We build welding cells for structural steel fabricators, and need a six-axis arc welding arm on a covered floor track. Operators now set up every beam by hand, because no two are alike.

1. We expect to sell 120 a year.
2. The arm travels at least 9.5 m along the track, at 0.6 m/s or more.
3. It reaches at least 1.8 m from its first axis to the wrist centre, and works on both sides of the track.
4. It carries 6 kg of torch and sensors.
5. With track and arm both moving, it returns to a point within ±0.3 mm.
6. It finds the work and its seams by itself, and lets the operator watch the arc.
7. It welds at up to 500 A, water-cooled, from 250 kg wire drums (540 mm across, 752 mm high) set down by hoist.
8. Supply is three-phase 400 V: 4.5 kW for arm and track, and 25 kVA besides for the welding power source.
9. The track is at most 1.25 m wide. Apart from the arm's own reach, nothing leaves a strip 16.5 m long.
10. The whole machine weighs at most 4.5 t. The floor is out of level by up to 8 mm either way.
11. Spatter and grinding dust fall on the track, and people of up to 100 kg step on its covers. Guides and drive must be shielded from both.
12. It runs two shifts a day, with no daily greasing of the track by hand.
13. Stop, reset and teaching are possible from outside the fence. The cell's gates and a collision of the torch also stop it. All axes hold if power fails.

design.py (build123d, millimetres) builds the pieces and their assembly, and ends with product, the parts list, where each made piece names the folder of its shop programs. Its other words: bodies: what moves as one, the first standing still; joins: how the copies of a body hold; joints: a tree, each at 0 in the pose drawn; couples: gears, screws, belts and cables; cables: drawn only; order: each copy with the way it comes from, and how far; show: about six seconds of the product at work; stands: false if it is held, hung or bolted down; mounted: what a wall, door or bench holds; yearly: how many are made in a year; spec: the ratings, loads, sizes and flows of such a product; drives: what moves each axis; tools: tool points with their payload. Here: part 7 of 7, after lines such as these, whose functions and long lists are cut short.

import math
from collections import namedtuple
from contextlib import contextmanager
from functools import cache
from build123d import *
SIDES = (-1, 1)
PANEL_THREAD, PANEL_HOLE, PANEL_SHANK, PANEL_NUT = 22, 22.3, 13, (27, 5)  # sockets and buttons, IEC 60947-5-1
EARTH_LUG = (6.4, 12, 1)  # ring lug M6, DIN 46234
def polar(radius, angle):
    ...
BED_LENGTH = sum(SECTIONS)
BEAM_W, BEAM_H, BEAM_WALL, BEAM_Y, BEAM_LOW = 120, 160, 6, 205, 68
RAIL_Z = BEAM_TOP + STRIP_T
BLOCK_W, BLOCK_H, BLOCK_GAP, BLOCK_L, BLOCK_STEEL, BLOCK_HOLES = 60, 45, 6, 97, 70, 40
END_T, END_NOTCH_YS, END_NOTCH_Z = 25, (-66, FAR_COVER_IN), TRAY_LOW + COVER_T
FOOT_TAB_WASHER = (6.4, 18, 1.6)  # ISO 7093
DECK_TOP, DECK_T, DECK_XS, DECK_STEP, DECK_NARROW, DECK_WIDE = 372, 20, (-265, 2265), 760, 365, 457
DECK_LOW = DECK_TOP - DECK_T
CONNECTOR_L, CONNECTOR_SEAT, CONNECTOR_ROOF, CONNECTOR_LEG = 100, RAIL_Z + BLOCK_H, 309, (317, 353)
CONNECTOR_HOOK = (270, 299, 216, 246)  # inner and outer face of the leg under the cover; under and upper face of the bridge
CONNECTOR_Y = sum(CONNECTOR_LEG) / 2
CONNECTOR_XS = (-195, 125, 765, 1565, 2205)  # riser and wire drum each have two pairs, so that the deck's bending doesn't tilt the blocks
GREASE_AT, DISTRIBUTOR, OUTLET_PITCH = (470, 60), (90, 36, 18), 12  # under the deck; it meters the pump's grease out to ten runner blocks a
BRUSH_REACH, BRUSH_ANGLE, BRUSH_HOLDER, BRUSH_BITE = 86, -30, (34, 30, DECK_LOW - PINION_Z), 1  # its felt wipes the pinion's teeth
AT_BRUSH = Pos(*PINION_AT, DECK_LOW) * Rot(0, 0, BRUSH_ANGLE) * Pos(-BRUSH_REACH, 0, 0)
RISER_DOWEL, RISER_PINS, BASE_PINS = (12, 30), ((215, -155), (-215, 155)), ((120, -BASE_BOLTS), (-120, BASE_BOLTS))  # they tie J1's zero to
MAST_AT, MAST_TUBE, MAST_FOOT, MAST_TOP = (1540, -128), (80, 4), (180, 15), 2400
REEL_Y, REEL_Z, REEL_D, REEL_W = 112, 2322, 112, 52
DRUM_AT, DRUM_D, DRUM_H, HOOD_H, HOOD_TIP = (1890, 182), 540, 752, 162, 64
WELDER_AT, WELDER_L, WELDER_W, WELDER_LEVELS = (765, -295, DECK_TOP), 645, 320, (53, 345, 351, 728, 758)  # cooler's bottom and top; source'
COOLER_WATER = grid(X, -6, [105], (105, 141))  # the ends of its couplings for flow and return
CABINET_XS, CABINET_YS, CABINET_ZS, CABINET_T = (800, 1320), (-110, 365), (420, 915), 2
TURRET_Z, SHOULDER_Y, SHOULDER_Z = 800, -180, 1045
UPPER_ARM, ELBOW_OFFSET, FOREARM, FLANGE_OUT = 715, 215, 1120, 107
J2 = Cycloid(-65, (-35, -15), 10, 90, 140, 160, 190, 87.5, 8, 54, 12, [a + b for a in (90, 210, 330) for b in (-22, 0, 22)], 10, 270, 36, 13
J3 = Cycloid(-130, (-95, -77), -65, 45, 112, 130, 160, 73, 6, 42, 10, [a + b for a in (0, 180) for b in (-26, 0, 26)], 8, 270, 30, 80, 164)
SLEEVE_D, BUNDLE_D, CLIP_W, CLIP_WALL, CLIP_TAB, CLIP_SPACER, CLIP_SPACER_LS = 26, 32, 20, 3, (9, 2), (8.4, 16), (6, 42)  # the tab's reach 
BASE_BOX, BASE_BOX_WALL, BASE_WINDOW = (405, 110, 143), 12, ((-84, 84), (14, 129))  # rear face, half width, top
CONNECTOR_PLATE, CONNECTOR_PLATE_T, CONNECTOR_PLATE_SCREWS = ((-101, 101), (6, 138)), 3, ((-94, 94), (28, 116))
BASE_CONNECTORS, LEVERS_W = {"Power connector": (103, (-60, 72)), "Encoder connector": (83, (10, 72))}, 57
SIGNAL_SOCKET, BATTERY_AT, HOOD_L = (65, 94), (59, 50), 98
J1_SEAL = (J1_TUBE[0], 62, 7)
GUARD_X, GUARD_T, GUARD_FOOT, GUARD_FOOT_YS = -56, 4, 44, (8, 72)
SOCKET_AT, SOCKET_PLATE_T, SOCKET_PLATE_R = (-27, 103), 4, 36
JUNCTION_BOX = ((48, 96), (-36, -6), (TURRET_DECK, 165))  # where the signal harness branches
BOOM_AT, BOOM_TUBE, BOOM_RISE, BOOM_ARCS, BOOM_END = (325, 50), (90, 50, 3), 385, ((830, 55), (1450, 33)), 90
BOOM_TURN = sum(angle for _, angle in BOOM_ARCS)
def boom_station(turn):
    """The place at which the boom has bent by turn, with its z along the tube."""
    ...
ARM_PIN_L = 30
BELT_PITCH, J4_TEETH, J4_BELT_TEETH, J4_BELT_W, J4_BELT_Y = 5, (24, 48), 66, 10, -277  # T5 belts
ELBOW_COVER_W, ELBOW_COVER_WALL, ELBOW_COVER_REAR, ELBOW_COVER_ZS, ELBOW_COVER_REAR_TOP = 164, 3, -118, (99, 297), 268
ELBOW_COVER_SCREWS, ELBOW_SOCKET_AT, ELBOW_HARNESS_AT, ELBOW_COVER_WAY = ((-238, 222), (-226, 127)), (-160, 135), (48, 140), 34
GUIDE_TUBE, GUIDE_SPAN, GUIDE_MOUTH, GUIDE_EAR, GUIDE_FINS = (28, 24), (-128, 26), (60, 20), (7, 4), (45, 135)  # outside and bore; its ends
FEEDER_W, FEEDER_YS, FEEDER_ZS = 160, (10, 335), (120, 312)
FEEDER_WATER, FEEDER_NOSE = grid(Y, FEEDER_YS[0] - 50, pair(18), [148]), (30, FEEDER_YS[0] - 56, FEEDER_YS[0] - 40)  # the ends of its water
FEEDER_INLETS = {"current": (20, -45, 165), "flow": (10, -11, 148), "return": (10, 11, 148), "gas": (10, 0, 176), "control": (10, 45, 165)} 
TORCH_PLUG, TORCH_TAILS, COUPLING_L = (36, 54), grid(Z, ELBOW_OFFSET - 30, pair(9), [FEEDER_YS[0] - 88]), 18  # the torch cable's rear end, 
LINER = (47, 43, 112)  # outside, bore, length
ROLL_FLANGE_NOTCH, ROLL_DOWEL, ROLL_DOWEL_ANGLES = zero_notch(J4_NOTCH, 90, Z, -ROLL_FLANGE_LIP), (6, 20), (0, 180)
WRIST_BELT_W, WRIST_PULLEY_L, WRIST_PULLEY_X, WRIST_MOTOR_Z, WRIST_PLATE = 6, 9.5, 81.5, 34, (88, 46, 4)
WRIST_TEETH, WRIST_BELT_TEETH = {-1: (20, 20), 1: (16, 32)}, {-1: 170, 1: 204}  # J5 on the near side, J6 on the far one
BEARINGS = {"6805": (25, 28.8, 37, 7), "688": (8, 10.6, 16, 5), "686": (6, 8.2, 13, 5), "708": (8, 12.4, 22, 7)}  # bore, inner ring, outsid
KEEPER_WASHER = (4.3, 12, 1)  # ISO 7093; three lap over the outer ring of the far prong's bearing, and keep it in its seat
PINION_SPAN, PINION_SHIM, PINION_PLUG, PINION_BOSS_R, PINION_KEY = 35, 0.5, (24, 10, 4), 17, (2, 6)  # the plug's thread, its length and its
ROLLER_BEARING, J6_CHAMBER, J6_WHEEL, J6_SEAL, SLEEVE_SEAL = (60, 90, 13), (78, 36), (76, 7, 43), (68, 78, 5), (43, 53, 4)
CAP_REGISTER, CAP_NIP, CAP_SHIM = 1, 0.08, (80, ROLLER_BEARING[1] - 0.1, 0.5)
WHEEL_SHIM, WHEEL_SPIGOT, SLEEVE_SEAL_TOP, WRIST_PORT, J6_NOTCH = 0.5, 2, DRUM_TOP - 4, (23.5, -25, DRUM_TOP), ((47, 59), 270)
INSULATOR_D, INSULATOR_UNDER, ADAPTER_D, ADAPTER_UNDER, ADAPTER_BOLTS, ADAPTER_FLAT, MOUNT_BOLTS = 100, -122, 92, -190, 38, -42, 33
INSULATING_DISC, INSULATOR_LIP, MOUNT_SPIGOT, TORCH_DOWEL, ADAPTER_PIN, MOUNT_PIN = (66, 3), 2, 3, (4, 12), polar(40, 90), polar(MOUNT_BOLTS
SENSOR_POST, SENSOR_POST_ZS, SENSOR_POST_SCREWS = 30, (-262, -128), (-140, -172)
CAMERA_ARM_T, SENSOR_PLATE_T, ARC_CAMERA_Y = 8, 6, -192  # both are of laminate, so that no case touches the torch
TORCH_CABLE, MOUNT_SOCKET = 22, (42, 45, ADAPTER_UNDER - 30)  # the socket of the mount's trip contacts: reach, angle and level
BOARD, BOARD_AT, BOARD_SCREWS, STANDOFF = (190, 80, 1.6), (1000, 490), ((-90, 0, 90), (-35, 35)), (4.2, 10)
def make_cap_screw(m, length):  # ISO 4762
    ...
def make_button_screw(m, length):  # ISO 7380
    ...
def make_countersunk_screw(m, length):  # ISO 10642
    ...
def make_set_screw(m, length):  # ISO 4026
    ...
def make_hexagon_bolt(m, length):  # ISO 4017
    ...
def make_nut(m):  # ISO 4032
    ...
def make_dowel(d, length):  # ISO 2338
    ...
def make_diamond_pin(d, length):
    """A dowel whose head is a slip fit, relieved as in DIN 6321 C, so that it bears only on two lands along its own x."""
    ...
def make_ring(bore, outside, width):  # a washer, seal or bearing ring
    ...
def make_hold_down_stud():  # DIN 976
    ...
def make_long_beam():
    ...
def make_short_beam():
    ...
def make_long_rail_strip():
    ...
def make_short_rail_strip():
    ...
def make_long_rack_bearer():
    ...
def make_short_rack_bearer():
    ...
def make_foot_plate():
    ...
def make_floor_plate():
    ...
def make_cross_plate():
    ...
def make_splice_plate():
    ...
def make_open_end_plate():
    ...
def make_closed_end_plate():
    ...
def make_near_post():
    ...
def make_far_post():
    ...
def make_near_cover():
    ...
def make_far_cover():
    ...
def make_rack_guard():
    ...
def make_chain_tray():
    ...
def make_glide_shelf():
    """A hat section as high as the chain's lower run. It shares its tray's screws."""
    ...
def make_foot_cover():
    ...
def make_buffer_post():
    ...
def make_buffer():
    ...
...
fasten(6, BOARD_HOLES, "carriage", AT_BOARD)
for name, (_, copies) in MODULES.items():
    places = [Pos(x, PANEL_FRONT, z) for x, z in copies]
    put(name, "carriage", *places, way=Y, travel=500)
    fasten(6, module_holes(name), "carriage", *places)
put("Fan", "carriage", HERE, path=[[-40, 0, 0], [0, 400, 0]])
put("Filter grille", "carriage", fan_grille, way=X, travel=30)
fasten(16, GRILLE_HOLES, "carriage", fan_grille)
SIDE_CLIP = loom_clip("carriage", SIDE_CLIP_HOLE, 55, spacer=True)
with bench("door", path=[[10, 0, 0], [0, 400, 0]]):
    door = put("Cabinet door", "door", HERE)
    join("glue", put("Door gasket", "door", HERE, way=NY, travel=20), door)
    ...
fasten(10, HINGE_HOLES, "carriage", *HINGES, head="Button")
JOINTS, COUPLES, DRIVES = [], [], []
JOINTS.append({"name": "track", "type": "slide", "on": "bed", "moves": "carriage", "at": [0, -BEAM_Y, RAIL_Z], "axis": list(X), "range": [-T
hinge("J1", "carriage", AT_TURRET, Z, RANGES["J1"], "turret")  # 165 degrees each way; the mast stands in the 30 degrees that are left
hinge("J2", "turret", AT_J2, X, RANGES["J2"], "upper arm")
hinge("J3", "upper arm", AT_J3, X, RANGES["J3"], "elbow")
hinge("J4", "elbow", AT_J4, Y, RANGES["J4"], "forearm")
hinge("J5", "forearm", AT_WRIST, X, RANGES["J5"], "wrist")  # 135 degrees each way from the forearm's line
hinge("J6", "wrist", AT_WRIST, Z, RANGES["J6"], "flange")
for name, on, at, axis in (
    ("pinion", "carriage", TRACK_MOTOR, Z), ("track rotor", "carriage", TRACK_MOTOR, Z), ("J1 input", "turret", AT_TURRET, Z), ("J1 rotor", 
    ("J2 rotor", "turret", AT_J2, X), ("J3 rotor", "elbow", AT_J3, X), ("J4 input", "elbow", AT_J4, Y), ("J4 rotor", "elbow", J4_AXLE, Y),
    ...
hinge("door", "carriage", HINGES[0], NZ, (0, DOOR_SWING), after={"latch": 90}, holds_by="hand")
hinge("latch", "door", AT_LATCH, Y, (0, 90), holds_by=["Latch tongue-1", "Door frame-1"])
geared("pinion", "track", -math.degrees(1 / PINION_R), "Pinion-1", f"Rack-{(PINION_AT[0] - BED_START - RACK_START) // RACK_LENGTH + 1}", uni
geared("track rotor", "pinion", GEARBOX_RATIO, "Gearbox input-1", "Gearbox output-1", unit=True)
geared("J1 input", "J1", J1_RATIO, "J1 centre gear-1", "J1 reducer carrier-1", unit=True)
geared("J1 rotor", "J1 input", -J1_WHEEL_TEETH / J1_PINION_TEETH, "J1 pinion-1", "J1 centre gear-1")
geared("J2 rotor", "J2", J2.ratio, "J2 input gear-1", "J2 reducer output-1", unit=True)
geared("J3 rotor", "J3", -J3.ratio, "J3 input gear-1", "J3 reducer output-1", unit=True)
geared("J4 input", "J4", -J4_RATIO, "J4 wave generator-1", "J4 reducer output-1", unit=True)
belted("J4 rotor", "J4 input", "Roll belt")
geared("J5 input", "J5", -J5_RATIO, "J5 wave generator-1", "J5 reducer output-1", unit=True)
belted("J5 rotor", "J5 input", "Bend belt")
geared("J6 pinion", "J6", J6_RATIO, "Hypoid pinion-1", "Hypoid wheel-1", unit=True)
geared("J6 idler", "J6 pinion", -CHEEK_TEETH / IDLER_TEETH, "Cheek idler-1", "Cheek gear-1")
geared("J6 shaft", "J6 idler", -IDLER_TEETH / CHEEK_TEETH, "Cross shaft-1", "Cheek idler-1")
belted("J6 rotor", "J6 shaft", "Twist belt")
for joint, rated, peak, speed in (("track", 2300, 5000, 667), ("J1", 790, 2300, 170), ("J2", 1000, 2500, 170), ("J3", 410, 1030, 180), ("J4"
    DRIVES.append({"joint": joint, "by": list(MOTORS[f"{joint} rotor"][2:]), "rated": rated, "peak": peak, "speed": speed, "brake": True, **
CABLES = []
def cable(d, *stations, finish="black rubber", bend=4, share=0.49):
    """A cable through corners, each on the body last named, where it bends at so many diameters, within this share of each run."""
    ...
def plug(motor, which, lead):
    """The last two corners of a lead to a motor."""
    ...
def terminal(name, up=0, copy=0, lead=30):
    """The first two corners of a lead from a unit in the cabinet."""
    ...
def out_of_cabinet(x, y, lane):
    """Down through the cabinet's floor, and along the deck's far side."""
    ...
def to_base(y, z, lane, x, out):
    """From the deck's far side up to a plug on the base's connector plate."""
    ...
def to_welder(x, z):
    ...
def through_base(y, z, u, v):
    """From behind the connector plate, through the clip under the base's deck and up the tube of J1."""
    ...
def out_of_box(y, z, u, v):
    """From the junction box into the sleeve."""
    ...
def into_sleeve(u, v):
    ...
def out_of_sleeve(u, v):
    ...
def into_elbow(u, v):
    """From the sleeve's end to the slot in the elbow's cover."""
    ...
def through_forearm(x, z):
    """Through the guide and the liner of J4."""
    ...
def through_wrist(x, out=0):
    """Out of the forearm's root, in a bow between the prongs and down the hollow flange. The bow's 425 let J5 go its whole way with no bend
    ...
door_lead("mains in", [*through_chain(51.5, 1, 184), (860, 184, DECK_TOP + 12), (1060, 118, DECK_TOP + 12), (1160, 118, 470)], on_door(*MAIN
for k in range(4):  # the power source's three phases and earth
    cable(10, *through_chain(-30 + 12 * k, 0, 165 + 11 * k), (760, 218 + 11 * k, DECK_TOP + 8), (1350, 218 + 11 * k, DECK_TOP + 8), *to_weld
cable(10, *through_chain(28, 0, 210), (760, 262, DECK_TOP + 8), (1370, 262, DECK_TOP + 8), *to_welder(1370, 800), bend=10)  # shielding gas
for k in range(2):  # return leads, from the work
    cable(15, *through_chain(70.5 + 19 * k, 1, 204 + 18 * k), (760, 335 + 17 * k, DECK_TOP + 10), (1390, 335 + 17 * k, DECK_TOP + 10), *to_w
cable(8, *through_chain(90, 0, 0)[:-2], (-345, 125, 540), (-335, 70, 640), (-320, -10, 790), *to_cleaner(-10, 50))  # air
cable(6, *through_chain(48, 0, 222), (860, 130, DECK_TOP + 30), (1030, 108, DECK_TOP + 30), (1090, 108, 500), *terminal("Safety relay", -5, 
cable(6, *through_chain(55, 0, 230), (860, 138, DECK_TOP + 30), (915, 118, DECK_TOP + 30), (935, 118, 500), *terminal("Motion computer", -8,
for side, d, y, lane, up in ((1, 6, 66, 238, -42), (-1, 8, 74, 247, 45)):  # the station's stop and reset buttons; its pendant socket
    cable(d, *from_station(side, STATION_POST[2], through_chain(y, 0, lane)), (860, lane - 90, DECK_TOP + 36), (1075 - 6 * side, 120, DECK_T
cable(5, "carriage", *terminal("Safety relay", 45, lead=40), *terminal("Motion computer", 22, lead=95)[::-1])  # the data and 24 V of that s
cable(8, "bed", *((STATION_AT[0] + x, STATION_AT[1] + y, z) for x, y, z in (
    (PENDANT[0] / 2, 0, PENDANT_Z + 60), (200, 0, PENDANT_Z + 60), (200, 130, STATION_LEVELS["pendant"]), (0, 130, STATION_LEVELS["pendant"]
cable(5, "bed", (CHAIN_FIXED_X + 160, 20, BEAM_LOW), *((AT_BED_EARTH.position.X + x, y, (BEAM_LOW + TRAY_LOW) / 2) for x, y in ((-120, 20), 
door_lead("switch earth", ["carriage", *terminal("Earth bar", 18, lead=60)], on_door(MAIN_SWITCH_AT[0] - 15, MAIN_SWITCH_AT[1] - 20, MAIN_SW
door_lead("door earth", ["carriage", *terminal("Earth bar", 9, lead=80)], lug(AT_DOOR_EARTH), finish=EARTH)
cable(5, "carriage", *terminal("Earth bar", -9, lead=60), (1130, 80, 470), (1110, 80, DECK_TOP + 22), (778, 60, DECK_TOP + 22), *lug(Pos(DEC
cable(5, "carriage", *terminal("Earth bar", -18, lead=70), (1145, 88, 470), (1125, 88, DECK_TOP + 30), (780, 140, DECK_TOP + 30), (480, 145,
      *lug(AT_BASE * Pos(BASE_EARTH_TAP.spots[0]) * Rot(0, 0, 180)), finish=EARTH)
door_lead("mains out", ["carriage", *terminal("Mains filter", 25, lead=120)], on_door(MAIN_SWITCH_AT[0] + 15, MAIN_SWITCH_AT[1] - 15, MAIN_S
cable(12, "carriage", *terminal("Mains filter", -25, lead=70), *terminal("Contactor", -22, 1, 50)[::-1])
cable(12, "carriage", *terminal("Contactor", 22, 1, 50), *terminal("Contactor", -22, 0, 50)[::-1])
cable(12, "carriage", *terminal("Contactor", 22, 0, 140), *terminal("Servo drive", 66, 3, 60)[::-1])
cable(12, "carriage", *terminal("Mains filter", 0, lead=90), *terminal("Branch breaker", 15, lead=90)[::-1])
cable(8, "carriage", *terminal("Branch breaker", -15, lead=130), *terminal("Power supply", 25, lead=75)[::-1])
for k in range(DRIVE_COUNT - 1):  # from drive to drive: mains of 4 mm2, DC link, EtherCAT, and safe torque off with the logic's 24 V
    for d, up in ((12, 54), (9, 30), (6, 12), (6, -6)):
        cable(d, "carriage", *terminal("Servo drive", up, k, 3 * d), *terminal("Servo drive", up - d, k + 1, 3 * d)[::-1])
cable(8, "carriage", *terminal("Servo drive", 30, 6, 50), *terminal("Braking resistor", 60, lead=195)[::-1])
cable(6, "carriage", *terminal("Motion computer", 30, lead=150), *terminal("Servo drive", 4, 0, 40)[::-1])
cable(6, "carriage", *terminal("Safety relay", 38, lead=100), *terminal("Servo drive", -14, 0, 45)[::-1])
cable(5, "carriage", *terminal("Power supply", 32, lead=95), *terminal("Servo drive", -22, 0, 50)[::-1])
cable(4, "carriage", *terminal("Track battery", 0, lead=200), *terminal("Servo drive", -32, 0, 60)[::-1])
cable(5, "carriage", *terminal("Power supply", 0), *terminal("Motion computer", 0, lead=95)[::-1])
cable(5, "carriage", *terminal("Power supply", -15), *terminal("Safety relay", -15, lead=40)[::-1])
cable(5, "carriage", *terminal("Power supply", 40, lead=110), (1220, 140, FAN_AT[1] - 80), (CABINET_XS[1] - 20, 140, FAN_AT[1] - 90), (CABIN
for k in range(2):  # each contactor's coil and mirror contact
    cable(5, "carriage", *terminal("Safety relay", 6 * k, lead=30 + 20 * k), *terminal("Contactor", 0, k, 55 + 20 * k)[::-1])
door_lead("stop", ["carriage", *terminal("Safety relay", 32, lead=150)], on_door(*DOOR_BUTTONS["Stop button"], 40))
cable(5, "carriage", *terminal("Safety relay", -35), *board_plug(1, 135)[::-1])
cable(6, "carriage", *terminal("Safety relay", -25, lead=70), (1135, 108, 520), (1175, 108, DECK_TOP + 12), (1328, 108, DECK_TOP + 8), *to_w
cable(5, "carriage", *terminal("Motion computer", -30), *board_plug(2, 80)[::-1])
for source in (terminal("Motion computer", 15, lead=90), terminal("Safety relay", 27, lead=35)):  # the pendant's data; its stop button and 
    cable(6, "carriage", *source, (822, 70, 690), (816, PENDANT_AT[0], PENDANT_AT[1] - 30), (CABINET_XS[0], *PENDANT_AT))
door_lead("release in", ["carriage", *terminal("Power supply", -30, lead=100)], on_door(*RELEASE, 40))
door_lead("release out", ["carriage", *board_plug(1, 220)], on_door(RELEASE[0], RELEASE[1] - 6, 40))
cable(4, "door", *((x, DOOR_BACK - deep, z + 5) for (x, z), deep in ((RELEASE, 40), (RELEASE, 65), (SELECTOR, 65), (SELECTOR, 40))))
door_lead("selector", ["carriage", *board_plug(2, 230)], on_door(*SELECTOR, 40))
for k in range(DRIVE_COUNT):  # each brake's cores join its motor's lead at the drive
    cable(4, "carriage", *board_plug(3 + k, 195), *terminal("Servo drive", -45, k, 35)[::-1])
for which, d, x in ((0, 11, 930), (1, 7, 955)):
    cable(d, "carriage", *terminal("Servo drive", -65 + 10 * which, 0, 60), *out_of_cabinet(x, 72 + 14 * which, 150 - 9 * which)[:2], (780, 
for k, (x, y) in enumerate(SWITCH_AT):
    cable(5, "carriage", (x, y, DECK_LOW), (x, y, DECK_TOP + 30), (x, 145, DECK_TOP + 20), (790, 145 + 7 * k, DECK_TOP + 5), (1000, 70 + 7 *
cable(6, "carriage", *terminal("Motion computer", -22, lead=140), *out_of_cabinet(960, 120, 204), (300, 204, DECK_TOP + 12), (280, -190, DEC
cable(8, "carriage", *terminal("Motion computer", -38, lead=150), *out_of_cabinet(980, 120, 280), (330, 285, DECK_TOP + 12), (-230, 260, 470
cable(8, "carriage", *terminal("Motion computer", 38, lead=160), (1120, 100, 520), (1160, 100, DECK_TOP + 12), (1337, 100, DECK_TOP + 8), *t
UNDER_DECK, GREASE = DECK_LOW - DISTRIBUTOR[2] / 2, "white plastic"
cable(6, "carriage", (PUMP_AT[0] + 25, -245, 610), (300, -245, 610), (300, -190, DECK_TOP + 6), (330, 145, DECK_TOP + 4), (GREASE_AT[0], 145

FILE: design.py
cable(4, "carriage", (GREASE_AT[0] + DISTRIBUTOR[0] / 2, GREASE_AT[1], UNDER_DECK), *(tuple((AT_BRUSH * Pos(0, BRUSH_HOLDER[1] / 2 + off, UNDER_DECK - DECK_LOW)).position) for off in (45, 0)), finish=GREASE)
for k, x in enumerate(CONNECTOR_XS, -(len(CONNECTOR_XS) // 2)):  # the lines to the farthest blocks lie innermost, so that none cross
    for side in SIDES:
        start, end, lane = GREASE_AT[0] + OUTLET_PITCH * k, 1 if x < GREASE_AT[0] else -1, side * (310 - 10 * abs(k))
        beside, hook, leg, low, level = x + end * (CONNECTOR_L / 2 + 12), side * sum(CONNECTOR_HOOK[:2]) / 2, side * CONNECTOR_Y, sum(CONNECTOR_HOOK[2:]) / 2, RAIL_Z + BLOCK_H - 12
        cable(4, "carriage", (start, GREASE_AT[1] + side * DISTRIBUTOR[1] / 2, UNDER_DECK), (start, lane, UNDER_DECK), (beside, lane, UNDER_DECK), (beside, leg, UNDER_DECK), (beside, leg, low), (beside, hook, low),
              (beside, hook, level), (beside, side * BEAM_Y, level), (x + end * BLOCK_L / 2, side * BEAM_Y, level), finish=GREASE)

# The arm's three harnesses: power, encoders and signals
BOX_IN, BOX_OUT = JUNCTION_BOX[0]
SOCKETS = [at for _, at in BASE_CONNECTORS.values()] + [SIGNAL_SOCKET]
TRUNKS = [out_of_cabinet(1010 + 45 * k, 92 + 10 * k, (165, 190, 215)[k]) for k in range(3)]
for trunk, socket, d, x, out in zip(TRUNKS, SOCKETS, (24, 16, 10), (625, 580, 520), (HOOD_L, HOOD_L, 5)):
    cable(d, "carriage", *trunk, *to_base(*socket, trunk[-1][1], x, out))
for source in (terminal("Motion computer", -15, lead=130), terminal("Power supply", -38, lead=70)):
    cable(6, "carriage", *source, TRUNKS[2][0])
ARM_LEADS = {  # diameter and lane in the tube of J1, for power and for the encoder
    "J1": ((11, (-8.5, -4.5)), (5, (-12.5, 3))), "J2": ((11, (1.5, -9.5)), (5, (-8, 6))), "J3": ((9, (10, -3.5)), (5, (-3, 5))),
    "J4": ((6, (11.5, 4)), (5, (2, 7))), "J5": ((5, (8.5, 9.5)), (5, (-6.5, 11))), "J6": ((5, (4, 12)), (5, (-1.5, 12.5))),
}
J4_LANE = (GUIDE_TUBE[0] + LINER[1]) / 4  # the radius at which the thin leads lie in the liner
# The sleeve takes the eight leads of J3 to J6 and three signal leads. Its two loops are long enough to wrap round the hubs at the far ends of J2 and J3.
cable(SLEEVE_D, "turret", *(TURRET_CLIP.position + p for p in ((0, 0, -CLIP_W), (0, 0, 120), (290, 0, 135))),
      "upper arm", *(WINDOW_CLIP.position + (x, 0, 0) for x in (324, -104)), *(GROOVE_CLIP.position + p for p in ((-30, 15, -190), (0, 0, -80), (0, 0, 88), (126, 135, 88))),
      "elbow", *(ELBOW_CLIP.position + p for p in ((0, 200, -225), (0, 0, -175), (0, 0, CLIP_W))), finish="white plastic", bend=3)
for k, (motor, leads) in enumerate(ARM_LEADS.items(), 1):
    for which, (d, (u, v)) in enumerate(leads):
        cable(d, "carriage", *terminal("Servo drive", -65 + 10 * which, k, 70 + 15 * which), Vector(TRUNKS[which][0]) + (0, 30, 70), TRUNKS[which][0])
        way = ["carriage", *through_base(SOCKETS[which][0], SOCKETS[which][1] + 11 * (k - 3.5), u, v)]
        if motor == "J1":
            way += [(u, v, TURRET_Z + 80), (u + 12, v + 8, TURRET_Z + 210 + 15 * which), (140 + 15 * which, 10, TURRET_Z + 210 + 15 * which), (150 + 15 * which, 230, TURRET_Z + 150), *plug(motor, which, 85)]
        elif motor == "J2":
            way += [(u, v, TURRET_Z + 80), (u + 12, v + 8, TURRET_Z + 190 + 15 * which), (150 + 60 * which, -28, TURRET_Z + 190), (150 + 60 * which, -70, TURRET_Z + 115), *plug(motor, which, 55)]
        else:
            cable(d, *way, (u, v, TURRET_Z + 72), *into_sleeve(u, v))
            way = out_of_sleeve(u, v) if motor == "J3" else into_elbow(u, v)
            if motor == "J3":  # over and down to its plugs
                way += [(plug(motor, which, 0)[0].X, way[-1].Y, z) for z in (way[-1].Z, plug(motor, which, 60)[0].Z)]
            lane = polar(J4_LANE, (5, 30)[which])
            side = -1 if motor == "J5" else 1
            beside = [(45, -150, -32), (-lane[0], -165, -22)] if motor == "J5" else [(45, -150, -32)]  # those of J5 cross under the torch cable
            wrist = [*(AT_J4.position + p for p in beside), *through_forearm(side * lane[0], lane[1]), AT_J4.position + (side * (18 + 6 * which), -540, 14)]
            if motor == "J5":  # under the motor of J6
                wrist += [AT_WRIST.position + (x, y, 7) for x, y in zip(((-16, -14), (-22, 24))[which], (485, 412))]
            way += {"J3": plug(motor, which, 60), "J4": plug(motor, which, 12 - 6 * which)}.get(motor) or [*wrist, *plug(motor, which, 25)]
        cable(d, *way)
cable(8, "carriage", *through_base(*SIGNAL_SOCKET, 2, 0.5), (2, 0.5, TURRET_Z + 135), (BOX_IN, -14, TURRET_Z + 135))
cable(4, "carriage", *(AT_BASE.position + (x, *at) for x, at in ((BASE_BOX[0] - 62, BATTERY_AT), (315, BATTERY_AT), (315, SOCKETS[1]), (BASE_BOX[0] - PANEL_SHANK + CONNECTOR_PLATE_T, SOCKETS[1]))))
SIGNAL_LEADS = {"sensors": (7, (2, -6)), "collision mount": (4, (-6, -4)), "user socket": (5, (-3, -12))}  # diameter and lane in the sleeve
for k, (d, lane) in enumerate(SIGNAL_LEADS.values()):
    cable(d, *out_of_box(-31, 94 - 8 * k, *lane))
cable(4, *into_elbow(*SIGNAL_LEADS["collision mount"][1]), (64, -335, 1950), (20, -360, 1995), *through_forearm(*polar(J4_LANE, 58)), *through_wrist(10, -8),
      *(AT_WRIST.position + p for p in ((75, 8, -160), *((*polar(MOUNT_SOCKET[0] + out, MOUNT_SOCKET[1]), MOUNT_SOCKET[2]) for out in (35, 0)))))
cable(7, *into_elbow(*SIGNAL_LEADS["sensors"][1]), (55, -325, 1960), (0, -345, 2000), *through_forearm(0, J4_LANE), *through_wrist(13),
      *(AT_WRIST.position + p for p in ((80, 0, -160), (60, -100, -170), (45, -170, -240), (SENSOR_POST / 2, -170, -240))))
cable(4, "flange", *(AT_WRIST.position + p for p in ((SENSOR_POST / 2, -190, -215), (40, -190, -215), (40, ARC_CAMERA_Y, -30), (SENSOR_POST / 2, ARC_CAMERA_Y, -30))))
cable(5, *into_elbow(*SIGNAL_LEADS["user socket"][1]), (30, -335, 1945), (-50, -335, 1945), (-50, SHOULDER_Y + ELBOW_SOCKET_AT[0], 1895), (PANEL_SHANK - ELBOW_COVER_W / 2, SHOULDER_Y + ELBOW_SOCKET_AT[0], 1895))
cable(7, "turret", (BOX_OUT, -13, TURRET_Z + 112), (190, -13, TURRET_Z + 112), (240, BOOM_AT[1], TURRET_Z + 135), (*BOOM_AT, TURRET_Z + 135),
      *((AT_TURRET * boom_station(angle)).position for angle in range(0, BOOM_TURN + 1, 8)), AT_CAMERA.position)
cable(5, "turret", (BOX_IN, SOCKET_AT[0] - 4, TURRET_Z + SOCKET_AT[1]), (GUARD_X - GUARD_T - SOCKET_PLATE_T + PANEL_SHANK, SOCKET_AT[0] - 4, TURRET_Z + SOCKET_AT[1]))

HOOK, FEEDER_BACK = (MAST_AT[0], REEL_Y - 44, REEL_Z - 150), SHOULDER_Y + FEEDER_YS[1]
# The hose pack goes up the mast and through the balancer's hook to the feeder's back: welding lead of 95 mm2; gas, and water out and back; the feeder's control cable, with 42 V, tacho and valve
PACK_START, PACK_END = Vector(1450, -40, 1150), Vector(200, FEEDER_BACK + 230, AT_J4.position.Z - 50)
# Beyond the hook, pack and wire conduit hang in a loop, which the arm takes up when it leans back with the feeder away from the mast
PACK_LOOP, CONDUIT_BESIDE = (Vector(1100, 180, 1450), Vector(640, 330, 1450)), (0, -45, 40)
cable(40, "carriage", PACK_START, (MAST_AT[0] + 10, MAST_AT[1] + 70, 1450), (MAST_AT[0] + 10, MAST_AT[1] + 70, HOOK[2] - 250), (HOOK[0], HOOK[1], HOOK[2] - 25), (HOOK[0] - 300, HOOK[1] + 60, HOOK[2] - 25),
      PACK_LOOP[0], "elbow", PACK_LOOP[1], PACK_END + (300, 0, 0), PACK_END)
for d, x, z in FEEDER_INLETS.values():
    level = AT_J3.position.Z + z
    cable(d, "elbow", PACK_END + (0, x / 5, (level - PACK_END.Z) / 2), (x, PACK_END.Y + x / 5, level), (x, FEEDER_BACK + COUPLING_L, level))
for line, x, z in (("current", 1392, 1010), ("gas", 1370, 970), ("control", 1360, 1040)):
    d, u, _ = FEEDER_INLETS[line]
    cable(d, "carriage", *to_welder(x, z)[::-1], PACK_START + (u / 5, 10, -90), PACK_START + (u / 5, 0, 0))
for side, coupling, outlet, tail, finish in zip(SIDES, COOLER_WATER, FEEDER_WATER, TORCH_TAILS, ("blue plastic", "red plastic")):  # water: flow, then return
    (x, y, z), gap = Vector(WELDER_AT) + coupling, (WELDER_AT[1] + WELDER_W / 2 + CABINET_YS[0]) / 2
    cable(10, "carriage", (x, y, z), (x - 65, y, z), (x - 65, gap, z), (PACK_START.X - 6 * side, gap, z), PACK_START + (-6 * side, -12, -120), PACK_START + (-6 * side, -12, 0))
    cable(8, "elbow", *(AT_J3.position + p for p in (outlet, (*tail[:2], outlet[2]), tail)), finish=finish, share=0.9)
cable(10, "carriage", (*DRUM_AT, DECK_TOP + DRUM_H + HOOD_H - 20), (*DRUM_AT, 1500), (DRUM_AT[0], *HOOK[1:]), (HOOK[0] - 300, *HOOK[1:]),  # wire conduit; the balancer's cord follows the arm
      PACK_LOOP[0] + CONDUIT_BESIDE, "elbow", PACK_LOOP[1] + CONDUIT_BESIDE,
      (500, FEEDER_BACK + 200, AT_J4.position.Z), (0, FEEDER_BACK + 200, AT_J4.position.Z), (0, FEEDER_BACK, AT_J4.position.Z), finish="white plastic", bend=17)
cable(TORCH_CABLE, "elbow", AT_J4.position + (0, FEEDER_NOSE[1], 0), *through_forearm(0, 0), *through_wrist(-2), AT_WRIST.position + (0, 0, ADAPTER_UNDER + MOUNT_SPIGOT), bend=6)  # water-cooled, with wire and gas

def copies(name, piece):
    return [at * piece for at in PLACES[name]]


if __name__ == "__main__":
    assembly = Compound(children=[
        *copies("Floor plate", make_floor_plate()),  # Floor plate
        *copies("Hold-down stud", make_hold_down_stud()),  # Hold-down stud
        *copies("Foot plate", make_foot_plate()),  # Foot plate
        *copies("Long beam", make_long_beam()),  # Long beam
        *copies("Cross plate", make_cross_plate()),  # Cross plate
        *copies("Splice plate", make_splice_plate()),  # Splice plate
        *copies("Long rail strip", make_long_rail_strip()),  # Long rail strip
        *copies("Long rack bearer", make_long_rack_bearer()),  # Long rack bearer
        *copies("Short beam", make_short_beam()),  # Short beam
        *copies("Short rail strip", make_short_rail_strip()),  # Short rail strip
        *copies("Short rack bearer", make_short_rack_bearer()),  # Short rack bearer
        *copies("Earth lug", make_ring(*EARTH_LUG)),  # Earth lug
        *copies("Short rail", make_short_rail()),  # Short rail
        *copies("Runner block", make_runner_block()),  # Runner block
        *copies("Long rail", make_long_rail()),  # Long rail
        *copies("Rack", make_rack()),  # Rack
        *copies("Open end plate", make_open_end_plate()),  # Open end plate
        *copies("Buffer post", make_buffer_post()),  # Buffer post
        *copies("Buffer", make_buffer()),  # Buffer
        *copies("Closed end plate", make_closed_end_plate()),  # Closed end plate
        *copies("Chain tray", make_chain_tray()),  # Chain tray
        *copies("Glide shelf", make_glide_shelf()),  # Glide shelf
        *copies("Foot cover", make_foot_cover()),  # Foot cover
        *copies("Tab washer", make_ring(*FOOT_TAB_WASHER)),  # Tab washer
        *copies("Connector", make_connector()),  # Connector
        *copies("Striker", make_striker()),  # Striker
        *copies("Near post", make_near_post()),  # Near post
        *copies("Far post", make_far_post()),  # Far post
        *copies("Rack guard", make_rack_guard()),  # Rack guard
        *copies("Near cover", make_near_cover()),  # Near cover
        *copies("Far cover", make_far_cover()),  # Far cover
        *copies("Deck", make_deck()),  # Deck
        *copies("Overtravel switch", make_overtravel_switch()),  # Overtravel switch
        *copies("Grease distributor", make_grease_distributor()),  # Grease distributor
        *copies("Brush holder", make_brush_holder()),  # Brush holder
        *copies("Brush felt", make_brush_felt()),  # Brush felt
        *copies("Step skirt", make_step_skirt()),  # Step skirt
        *copies("Narrow skirt", make_narrow_skirt()),  # Narrow skirt
        *copies("Wide skirt", make_wide_skirt()),  # Wide skirt
        *copies("Front skirt", make_front_skirt()),  # Front skirt
        *copies("Rear skirt", make_rear_skirt()),  # Rear skirt
        *copies("Large washer", make_ring(13, 50, 4)),  # Large washer
        *copies("Drive plate", make_drive_plate()),  # Drive plate
        *copies("Gearbox case", make_gearbox_case()),  # Gearbox case
        *copies("Gearbox output", make_gearbox_output()),  # Gearbox output
        *copies("Gearbox input", make_gearbox_input()),  # Gearbox input
        *copies("Pinion", make_pinion()),  # Pinion
        *copies("Thick washer", make_ring(10.5, 25, 4)),  # Thick washer
        *copies("Drive cover", make_drive_cover()),  # Drive cover
        *copies("Drive cover end", make_drive_cover_end()),  # Drive cover end
        *copies("Servo 80 stator", make_servo_stator(80)),  # Servo 80 stator
        *copies("Servo 80 rotor", make_servo_rotor(80)),  # Servo 80 rotor
        *copies("Servo 80 brake", make_servo_brake(80)),  # Servo 80 brake
        *copies("Servo 80 encoder", make_servo_encoder(80)),  # Servo 80 encoder
        *copies("Riser foot", make_riser_foot()),  # Riser foot
        *copies("Riser column", make_riser_column()),  # Riser column
        *copies("Riser gusset", make_riser_gusset()),  # Riser gusset
        *copies("Riser top", make_riser_top()),  # Riser top
        *copies("Tow tube", make_tow_tube()),  # Tow tube
        *copies("Tow plate", make_tow_plate()),  # Tow plate
        *copies("Cleaner post", make_cleaner_post()),  # Cleaner post
        *copies("Tow pad", make_tow_pad()),  # Tow pad
        *copies("Tow hood", make_tow_hood()),  # Tow hood
        *copies("Cleaner plate", make_cleaner_plate()),  # Cleaner plate
        *copies("Cable chain", make_cable_chain()),  # Cable chain
        *copies("Chain anchor", make_chain_anchor()),  # Chain anchor
        *copies("Cleaner body", make_cleaner_body()),  # Cleaner body
        *copies("Cleaner motor", make_cleaner_motor()),  # Cleaner motor
        *copies("Cleaner clamp", make_cleaner_clamp()),  # Cleaner clamp
        *copies("Cleaner tray", make_cleaner_tray()),  # Cleaner tray
        *copies("Base", make_base()),  # Base
        *copies("Cable tube", make_cable_tube()),  # Cable tube
        *copies("J1 reducer carrier", make_j1_reducer_carrier()),  # J1 reducer carrier
        *copies("J1 reducer case", make_j1_reducer_case()),  # J1 reducer case
        *copies("J1 centre gear", make_j1_centre_gear()),  # J1 centre gear
        *copies("Stop pin", make_stop_pin()),  # Stop pin
        *copies("Stop pad", make_stop_pad()),  # Stop pad
        *copies("Connector plate", make_connector_plate()),  # Connector plate
        *copies("Harness socket", make_panel_socket()),  # Harness socket
        *copies("Panel nut", make_panel_nut()),  # Panel nut
        *copies("Power connector", heavy_connector(BASE_CONNECTORS["Power connector"][0])),  # Power connector
        *copies("Encoder connector", heavy_connector(BASE_CONNECTORS["Encoder connector"][0])),  # Encoder connector
        *copies("Battery box", make_battery_box()),  # Battery box
        *copies("Turret", make_turret()),  # Turret
        *copies("Tube seal", make_ring(*J1_SEAL)),  # Tube seal
        *copies("Breather", make_breather()),  # Breather
        *copies("Grease plug", make_grease_plug()),  # Grease plug
        *copies("Servo 130 stator", make_servo_stator(130)),  # Servo 130 stator
        *copies("Servo 130 rotor", make_servo_rotor(130)),  # Servo 130 rotor
        *copies("Servo 130 brake", make_servo_brake(130)),  # Servo 130 brake
        *copies("Servo 130 encoder", make_servo_encoder(130)),  # Servo 130 encoder
        *copies("J1 pinion", make_j1_pinion()),  # J1 pinion
        *copies("Junction box", make_junction_box()),  # Junction box
        *copies("Motor guard", make_motor_guard()),  # Motor guard
        *copies("Socket plate", make_socket_plate()),  # Socket plate
        *copies("User socket", make_panel_socket()),  # User socket
        *copies("J2 reducer case", cycloid_case(J2)),  # J2 reducer case
        *copies("J2 reducer output", cycloid_output(J2)),  # J2 reducer output
        *copies("J2 input gear", cycloid_input(J2)),  # J2 input gear
        *copies("Upper arm", make_upper_arm()),  # Upper arm
        *copies("Shoulder washer plate", make_shoulder_washer_plate()),  # Shoulder washer plate
        *copies("Elbow", make_elbow()),  # Elbow
        *copies("J3 reducer case", cycloid_case(J3)),  # J3 reducer case
        *copies("J3 reducer output", cycloid_output(J3)),  # J3 reducer output
        *copies("J3 input gear", cycloid_input(J3)),  # J3 input gear
        *copies("Elbow washer plate", make_elbow_washer_plate()),  # Elbow washer plate
        *copies("J4 reducer housing", make_j4_reducer_housing()),  # J4 reducer housing
        *copies("J4 reducer output", make_j4_reducer_output()),  # J4 reducer output
        *copies("J4 wave generator", make_j4_wave_generator()),  # J4 wave generator
        *copies("Ring pulley", make_ring_pulley()),  # Ring pulley
        *copies("Roll belt", make_belt(J4_TEETH, J4_BELT_TEETH, J4_BELT_W)),  # Roll belt
        *copies("Roll motor plate", make_roll_motor_plate()),  # Roll motor plate
        *copies("Servo 60 stator", make_servo_stator(60)),  # Servo 60 stator
        *copies("Servo 60 rotor", make_servo_rotor(60)),  # Servo 60 rotor
        *copies("Servo 60 brake", make_servo_brake(60)),  # Servo 60 brake
        *copies("Servo 60 encoder", make_servo_encoder(60)),  # Servo 60 encoder
        *copies("Roll pulley", make_pulley(*PULLEYS["Roll pulley"])),  # Roll pulley
        *copies("Roll flange", make_roll_flange()),  # Roll flange
        *copies("Cable liner", make_cable_liner()),  # Cable liner
        *copies("Elbow cover", make_elbow_cover()),  # Elbow cover
        *copies("Forearm", make_forearm()),  # Forearm
        *copies("Wrist body", make_wrist_body()),  # Wrist body
        *copies("Sleeve seal", make_ring(*SLEEVE_SEAL)),  # Sleeve seal
        *copies("Pinion shim", make_ring(17, BEARINGS["708"][2], PINION_SHIM)),  # Pinion shim
        *copies("Hypoid pinion", make_hypoid_pinion()),  # Hypoid pinion
        *copies("Bearing 708 outer", make_angular_ring("outer")),  # Bearing 708 outer
        *copies("Bearing 708 inner", make_angular_ring("inner")),  # Bearing 708 inner
        *copies("Pinion key", make_pinion_key()),  # Pinion key
        *copies("Pinion plug", make_pinion_plug()),  # Pinion plug
        *copies("Cheek gear", make_cheek_gear()),  # Cheek gear
        *copies("Tool flange", make_tool_flange()),  # Tool flange
        *copies("Roller bearing outer", make_roller_ring("outer")),  # Roller bearing outer
        *copies("Roller bearing inner", make_roller_ring("inner")),  # Roller bearing inner
        *copies("Wheel shim", make_ring(ROLLER_BEARING[0], 72, WHEEL_SHIM)),  # Wheel shim
        *copies("Hypoid wheel", make_hypoid_wheel()),  # Hypoid wheel
        *copies("Bearing cap", make_bearing_cap()),  # Bearing cap
        *copies("Flange seal", make_ring(*J6_SEAL)),  # Flange seal
        *copies("Cheek idler", make_cheek_idler()),  # Cheek idler
        *copies("Bearing 686 outer", make_bearing_ring("686", "outer")),  # Bearing 686 outer
        *copies("Bearing 686 inner", make_bearing_ring("686", "inner")),  # Bearing 686 inner
        *copies("Idler pin", make_idler_pin()),  # Idler pin
        *copies("Cross shaft", make_cross_shaft()),  # Cross shaft
        *copies("Cheek cover", make_cheek_cover()),  # Cheek cover
        *copies("Bearing 688 outer", make_bearing_ring("688", "outer")),  # Bearing 688 outer
        *copies("Bearing 688 inner", make_bearing_ring("688", "inner")),  # Bearing 688 inner
        *copies("Bearing 6805 outer", make_bearing_ring("6805", "outer")),  # Bearing 6805 outer
        *copies("Bearing 6805 inner", make_bearing_ring("6805", "inner")),  # Bearing 6805 inner
        *copies("Keeper washer", make_ring(*KEEPER_WASHER)),  # Keeper washer
        *copies("J5 reducer housing", make_j5_reducer_housing()),  # J5 reducer housing
        *copies("J5 reducer output", make_j5_reducer_output()),  # J5 reducer output
        *copies("J5 wave generator", make_j5_wave_generator()),  # J5 wave generator
        *copies("Bend pulley", make_pulley(*PULLEYS["Bend pulley"])),  # Bend pulley
        *copies("Large pulley", make_pulley(*PULLEYS["Large pulley"])),  # Large pulley
        *copies("Wrist motor plate", make_wrist_motor_plate()),  # Wrist motor plate
        *copies("Servo 40 stator", make_servo_stator(40)),  # Servo 40 stator
        *copies("Servo 40 rotor", make_servo_rotor(40)),  # Servo 40 rotor
        *copies("Servo 40 brake", make_servo_brake(40)),  # Servo 40 brake
        *copies("Servo 40 encoder", make_servo_encoder(40)),  # Servo 40 encoder
        *copies("Bend belt", make_belt(WRIST_TEETH[-1], WRIST_BELT_TEETH[-1], WRIST_BELT_W)),  # Bend belt
        *copies("Near side cover", make_near_side_cover()),  # Near side cover
        *copies("Small pulley", make_pulley(*PULLEYS["Small pulley"])),  # Small pulley
        *copies("Twist belt", make_belt(WRIST_TEETH[1], WRIST_BELT_TEETH[1], WRIST_BELT_W)),  # Twist belt
        *copies("Far side cover", make_far_side_cover()),  # Far side cover
        *copies("Feeder plate", make_feeder_plate()),  # Feeder plate
        *copies("Feeder case", make_feeder_case()),  # Feeder case
        *copies("Feeder block", make_feeder_block()),  # Feeder block
        *copies("Feeder socket", make_feeder_socket()),  # Feeder socket
        *copies("Torch insulator", make_torch_insulator()),  # Torch insulator
        *copies("Insulating disc", make_insulating_disc()),  # Insulating disc
        *copies("Torch adapter", make_torch_adapter()),  # Torch adapter
        *copies("Collision mount", make_collision_mount()),  # Collision mount
        *copies("Torch neck", make_torch_neck()),  # Torch neck
        *copies("Nozzle holder", make_nozzle_holder()),  # Nozzle holder
        *copies("Gas nozzle", make_gas_nozzle()),  # Gas nozzle
        *copies("Sensor post", make_sensor_post()),  # Sensor post
        *copies("Camera arm", make_camera_arm()),  # Camera arm
        *copies("Arc camera", make_arc_camera()),  # Arc camera
        *copies("Sensor plate", make_sensor_plate()),  # Sensor plate
        *copies("Seam sensor", make_seam_sensor()),  # Seam sensor
        *copies("Boom foot", make_boom_foot()),  # Boom foot
        *copies("Camera boom", make_camera_boom()),  # Camera boom
        *copies("Camera plate", make_camera_plate()),  # Camera plate
        *copies("Camera tail", make_camera_tail()),  # Camera tail
        *copies("Survey camera", make_survey_camera()),  # Survey camera
        *copies("Pump bracket", make_pump_bracket()),  # Pump bracket
        *copies("Pump tank", make_pump_tank()),  # Pump tank
        *copies("Pump head", make_pump_head()),  # Pump head
        *copies("Mast foot", make_mast_foot()),  # Mast foot
        *copies("Mast", make_mast()),  # Mast
        *copies("Mast flange", make_mast_flange()),  # Mast flange
        *copies("Mast head", make_mast_head()),  # Mast head
        *copies("Jib", make_jib()),  # Jib
        *copies("Mast cap", make_mast_cap()),  # Mast cap
        *copies("Hanger", make_hanger()),  # Hanger
        *copies("Balancer", make_balancer()),  # Balancer
        *copies("Drum stop", make_drum_stop()),  # Drum stop
        *copies("Wire drum", make_wire_drum()),  # Wire drum
        *copies("Drum hood", make_drum_hood()),  # Drum hood
        *copies("Cooler case", make_cooler_case()),  # Cooler case
        *copies("Cooler front", make_cooler_front()),  # Cooler front
        *copies("Source case", make_source_case()),  # Source case
        *copies("Source front", make_source_front()),  # Source front
        *copies("Source grille", make_source_grille()),  # Source grille
        *copies("Source panel", make_source_panel()),  # Source panel
        *copies("Cabinet mount", make_cabinet_mount()),  # Cabinet mount
        *copies("Cabinet pan", make_cabinet_pan()),  # Cabinet pan
        *copies("Cabinet side", make_cabinet_side()),  # Cabinet side
        *copies("Cabinet hood", make_cabinet_hood()),  # Cabinet hood
        *copies("Mounting plate", make_mounting_plate()),  # Mounting plate
        *copies("Standoff", make_ring(3, *STANDOFF)),  # Standoff
        *copies("Door frame", make_door_frame()),  # Door frame

        *copies("Clinch nut", make_clinch_nut()),  # Clinch nut
        *copies("Entry frame", make_entry_frame()),  # Entry frame
        *copies("Handle", make_handle()),  # Handle
        *copies("Pendant socket", make_pendant_socket()),  # Pendant socket
        *copies("Brake board", make_brake_board()),  # Brake board
        *copies("Servo drive", make_module("Servo drive")),  # Servo drive
        *copies("Motion computer", make_module("Motion computer")),  # Motion computer
        *copies("Power supply", make_module("Power supply")),  # Power supply
        *copies("Safety relay", make_module("Safety relay")),  # Safety relay
        *copies("Contactor", make_module("Contactor")),  # Contactor
        *copies("Mains filter", make_module("Mains filter")),  # Mains filter
        *copies("Branch breaker", make_module("Branch breaker")),  # Branch breaker
        *copies("Track battery", make_module("Track battery")),  # Track battery
        *copies("Braking resistor", make_module("Braking resistor")),  # Braking resistor
        *copies("Earth bar", make_module("Earth bar")),  # Earth bar
        *copies("Fan", make_fan()),  # Fan
        *copies("Filter grille", make_filter_grille()),  # Filter grille
        *copies("Cabinet door", make_cabinet_door()),  # Cabinet door
        *copies("Door gasket", make_door_gasket()),  # Door gasket
        *copies("Stop button", make_stop_button()),  # Stop button
        *copies("Release button", make_release_button()),  # Release button
        *copies("Axis selector", make_axis_selector()),  # Axis selector
        *copies("Main switch", make_main_switch()),  # Main switch
        *copies("Latch housing", make_latch_housing()),  # Latch housing
        *copies("Latch insert", make_latch_insert()),  # Latch insert
        *copies("Latch tongue", make_latch_tongue()),  # Latch tongue
        *copies("Hinge body", make_hinge_body()),  # Hinge body
        *copies("Hinge leaf", make_hinge_leaf()),  # Hinge leaf
        *copies("Stop station", make_stop_station()),  # Stop station
        *copies("Station button", make_station_button()),  # Station button
        *copies("Teach pendant", make_teach_pendant()),  # Teach pendant
        *copies("Bundle clip", make_clip(BUNDLE_D)),  # Bundle clip
        *copies("Harness clip", make_clip(SLEEVE_D)),  # Harness clip
        *copies("Short spacer", make_ring(*CLIP_SPACER, CLIP_SPACER_LS[0])),  # Short spacer
        *copies("Long spacer", make_ring(*CLIP_SPACER, CLIP_SPACER_LS[1])),  # Long spacer
        *copies("Clip bracket", make_clip_bracket()),  # Clip bracket
        *copies("Cable guide", make_cable_guide()),  # Cable guide
        *copies("Fork bush", make_fork_bush()),  # Fork bush
        *copies("Wrist guide", make_wrist_guide()),  # Wrist guide
        *copies("Torch plug", make_torch_plug()),  # Torch plug
        *copies("Cap shim", make_ring(*CAP_SHIM)),  # Cap shim
        *copies("Idler spacer", make_ring(*IDLER_SPACER)),  # Idler spacer
        *copies("Nut M20", make_nut(20)),  # Nut M20
        *copies("Bolt M20x80", make_hexagon_bolt(20, 80)),  # Bolt M20x80
        *copies("Nut M16", make_nut(16)),  # Nut M16
        *copies("Dowel 6x16", make_dowel(6, 16)),  # Dowel 6x16
        *copies("Dowel 10x40", make_dowel(10, 40)),  # Dowel 10x40
        *copies("Screw M12x55", make_cap_screw(12, 55)),  # Screw M12x55
        *copies("Nut M12", make_nut(12)),  # Nut M12
        *copies("Button M6x10", make_button_screw(6, 10)),  # Button M6x10
        *copies("Screw M8x25", make_cap_screw(8, 25)),  # Screw M8x25
        *copies("Screw M8x30", make_cap_screw(8, 30)),  # Screw M8x30
        *copies("Screw M12x35", make_cap_screw(12, 35)),  # Screw M12x35
        *copies("Button M5x10", make_button_screw(5, 10)),  # Button M5x10
        *copies("Button M5x12", make_button_screw(5, 12)),  # Button M5x12
        *copies("Button M6x20", make_button_screw(6, 20)),  # Button M6x20
        *copies("Screw M8x22", make_cap_screw(8, 22)),  # Screw M8x22
        *copies("Screw M8x35", make_cap_screw(8, 35)),  # Screw M8x35
        *copies("Screw M8x100", make_cap_screw(8, 100)),  # Screw M8x100
        *copies("Button M5x14", make_button_screw(5, 14)),  # Button M5x14
        *copies("Screw M4x30", make_cap_screw(4, 30)),  # Screw M4x30
        *copies("Countersunk M12x40", make_countersunk_screw(12, 40)),  # Countersunk M12x40
        *copies("Screw M12x20", make_cap_screw(12, 20)),  # Screw M12x20
        *copies("Screw M8x16", make_cap_screw(8, 16)),  # Screw M8x16
        *copies("Screw M10x35", make_cap_screw(10, 35)),  # Screw M10x35
        *copies("Screw M6x16", make_cap_screw(6, 16)),  # Screw M6x16
        *copies("Dowel 12x30", make_dowel(12, 30)),  # Dowel 12x30
        *copies("Diamond pin 12x30", make_diamond_pin(*RISER_DOWEL)),  # Diamond pin 12x30
        *copies("Screw M16x40", make_cap_screw(16, 40)),  # Screw M16x40
        *copies("Screw M8x20", make_cap_screw(8, 20)),  # Screw M8x20
        *copies("Button M6x12", make_button_screw(6, 12)),  # Button M6x12
        *copies("Screw M12x40", make_cap_screw(12, 40)),  # Screw M12x40

        *copies("Screw M16x45", make_cap_screw(16, 45)),  # Screw M16x45
        *copies("Button M4x12", make_button_screw(4, 12)),  # Button M4x12
        *copies("Nut M4", make_nut(4)),  # Nut M4
        *copies("Button M4x8", make_button_screw(4, 8)),  # Button M4x8
        *copies("Screw M5x12", make_cap_screw(5, 12)),  # Screw M5x12
        *copies("Screw M10x45", make_cap_screw(10, 45)),  # Screw M10x45
        *copies("Set screw M6x6", make_set_screw(6, 6)),  # Set screw M6x6
        *copies("Screw M4x20", make_cap_screw(4, 20)),  # Screw M4x20
        *copies("Screw M6x14", make_cap_screw(6, 14)),  # Screw M6x14
        *copies("Screw M12x45", make_cap_screw(12, 45)),  # Screw M12x45
        *copies("Diamond pin 10x30", make_diamond_pin(J2.dowel, ARM_PIN_L)),  # Diamond pin 10x30
        *copies("Screw M6x30", make_cap_screw(6, 30)),  # Screw M6x30
        *copies("Diamond pin 8x30", make_diamond_pin(J3.dowel, ARM_PIN_L)),  # Diamond pin 8x30
        *copies("Screw M5x20", make_cap_screw(5, 20)),  # Screw M5x20
        *copies("Screw M4x16", make_cap_screw(4, 16)),  # Screw M4x16
        *copies("Set screw M4x6", make_set_screw(4, 6)),  # Set screw M4x6
        *copies("Dowel 6x20", make_dowel(6, 20)),  # Dowel 6x20
        *copies("Diamond pin 6x20", make_diamond_pin(*ROLL_DOWEL)),  # Diamond pin 6x20
        *copies("Button M5x8", make_button_screw(5, 8)),  # Button M5x8
        *copies("Screw M6x25", make_cap_screw(6, 25)),  # Screw M6x25
        *copies("Screw M3x12", make_cap_screw(3, 12)),  # Screw M3x12
        *copies("Screw M3x10", make_cap_screw(3, 10)),  # Screw M3x10
        *copies("Dowel 3x8", make_dowel(3, 8)),  # Dowel 3x8
        *copies("Diamond pin 3x8", make_diamond_pin(3, 8)),  # Diamond pin 3x8
        *copies("Countersunk M3x8", make_countersunk_screw(3, 8)),  # Countersunk M3x8
        *copies("Screw M4x10", make_cap_screw(4, 10)),  # Screw M4x10
        *copies("Button M4x10", make_button_screw(4, 10)),  # Button M4x10
        *copies("Screw M4x25", make_cap_screw(4, 25)),  # Screw M4x25
        *copies("Screw M6x20", make_cap_screw(6, 20)),  # Screw M6x20
        *copies("Dowel 4x12", make_dowel(4, 12)),  # Dowel 4x12
        *copies("Diamond pin 4x12", make_diamond_pin(*TORCH_DOWEL)),  # Diamond pin 4x12
        *copies("Screw M4x14", make_cap_screw(4, 14)),  # Screw M4x14
        *copies("Screw M5x50", make_cap_screw(5, 50)),  # Screw M5x50
        *copies("Screw M4x12", make_cap_screw(4, 12)),  # Screw M4x12
        *copies("Screw M5x30", make_cap_screw(5, 30)),  # Screw M5x30
        *copies("Screw M5x16", make_cap_screw(5, 16)),  # Screw M5x16
        *copies("Button M6x16", make_button_screw(6, 16)),  # Button M6x16
        *copies("Nut M6", make_nut(6)),  # Nut M6
        *copies("Bolt M6x12", make_hexagon_bolt(6, 12)),  # Bolt M6x12
        *copies("Nut M8", make_nut(8)),  # Nut M8
        *copies("Screw M6x18", make_cap_screw(6, 18)),  # Screw M6x18
        *copies("Screw M5x10", make_cap_screw(5, 10)),  # Screw M5x10
        *copies("Screw M4x8", make_cap_screw(4, 8)),  # Screw M4x8
        *copies("Screw M3x6", make_cap_screw(3, 6)),  # Screw M3x6
        *copies("Screw M4x6", make_cap_screw(4, 6)),  # Screw M4x6
        *copies("Bolt M5x8", make_hexagon_bolt(5, 8)),  # Bolt M5x8
        *copies("Screw M8x12", make_cap_screw(8, 12)),  # Screw M8x12
        *copies("Screw M8x55", make_cap_screw(8, 55)),  # Screw M8x55
        *copies("Button M8x14", make_button_screw(8, 14)),  # Button M8x14
        *copies("Button M8x55", make_button_screw(8, 55)),  # Button M8x55
        *copies("Screw M8x60", make_cap_screw(8, 60)),  # Screw M8x60
        *copies("Screw M8x80", make_cap_screw(8, 80)),  # Screw M8x80
        *copies("Screw M6x80", make_cap_screw(6, 80)),  # Screw M6x80
        *copies("Set screw M5x5", make_set_screw(5, 5)),  # Set screw M5x5
    ])

product = {
    "name": "Six-axis welding arm on a floor track",
    "yearly": 120,
    "pieces": PIECES,
    "bodies": BODIES,
    "joins": JOINS,
    "joints": JOINTS,
    "couples": COUPLES,
    "drives": DRIVES,
    "cables": CABLES,
    "tools": [{"on": "Tool flange-1", "at": list((AT_WRIST * Pos(0, 0, -FLANGE_OUT)).position), "payload_kg": 6}],
    "order": STEPS[0],
    "stands": False,
    "mounted": [*FLOOR_PLATES, "Stop station-1"],
    "spec": {"grams": 3500000, "volts": 400, "watts": 4500, "size": [BED_LENGTH + 2 * END_T, None, None]},
    "show": [
        {"move": {"track": -900, "J1": -25, "J2": 10, "J3": 0}, "seconds": 1.2},
        {"move": {"J2": 42, "J3": -8, "J4": 12, "J5": -30, "J6": 180}, "seconds": 1.2},
        {"move": {"track": 600, "J1": 10, "J4": -12, "J6": 140}, "seconds": 2.4, "steady": True},
        {"move": {"track": 0, "J1": 0, "J2": 0, "J3": 0, "J4": 0, "J5": 0, "J6": -60}, "seconds": 1.4},
    ],
}
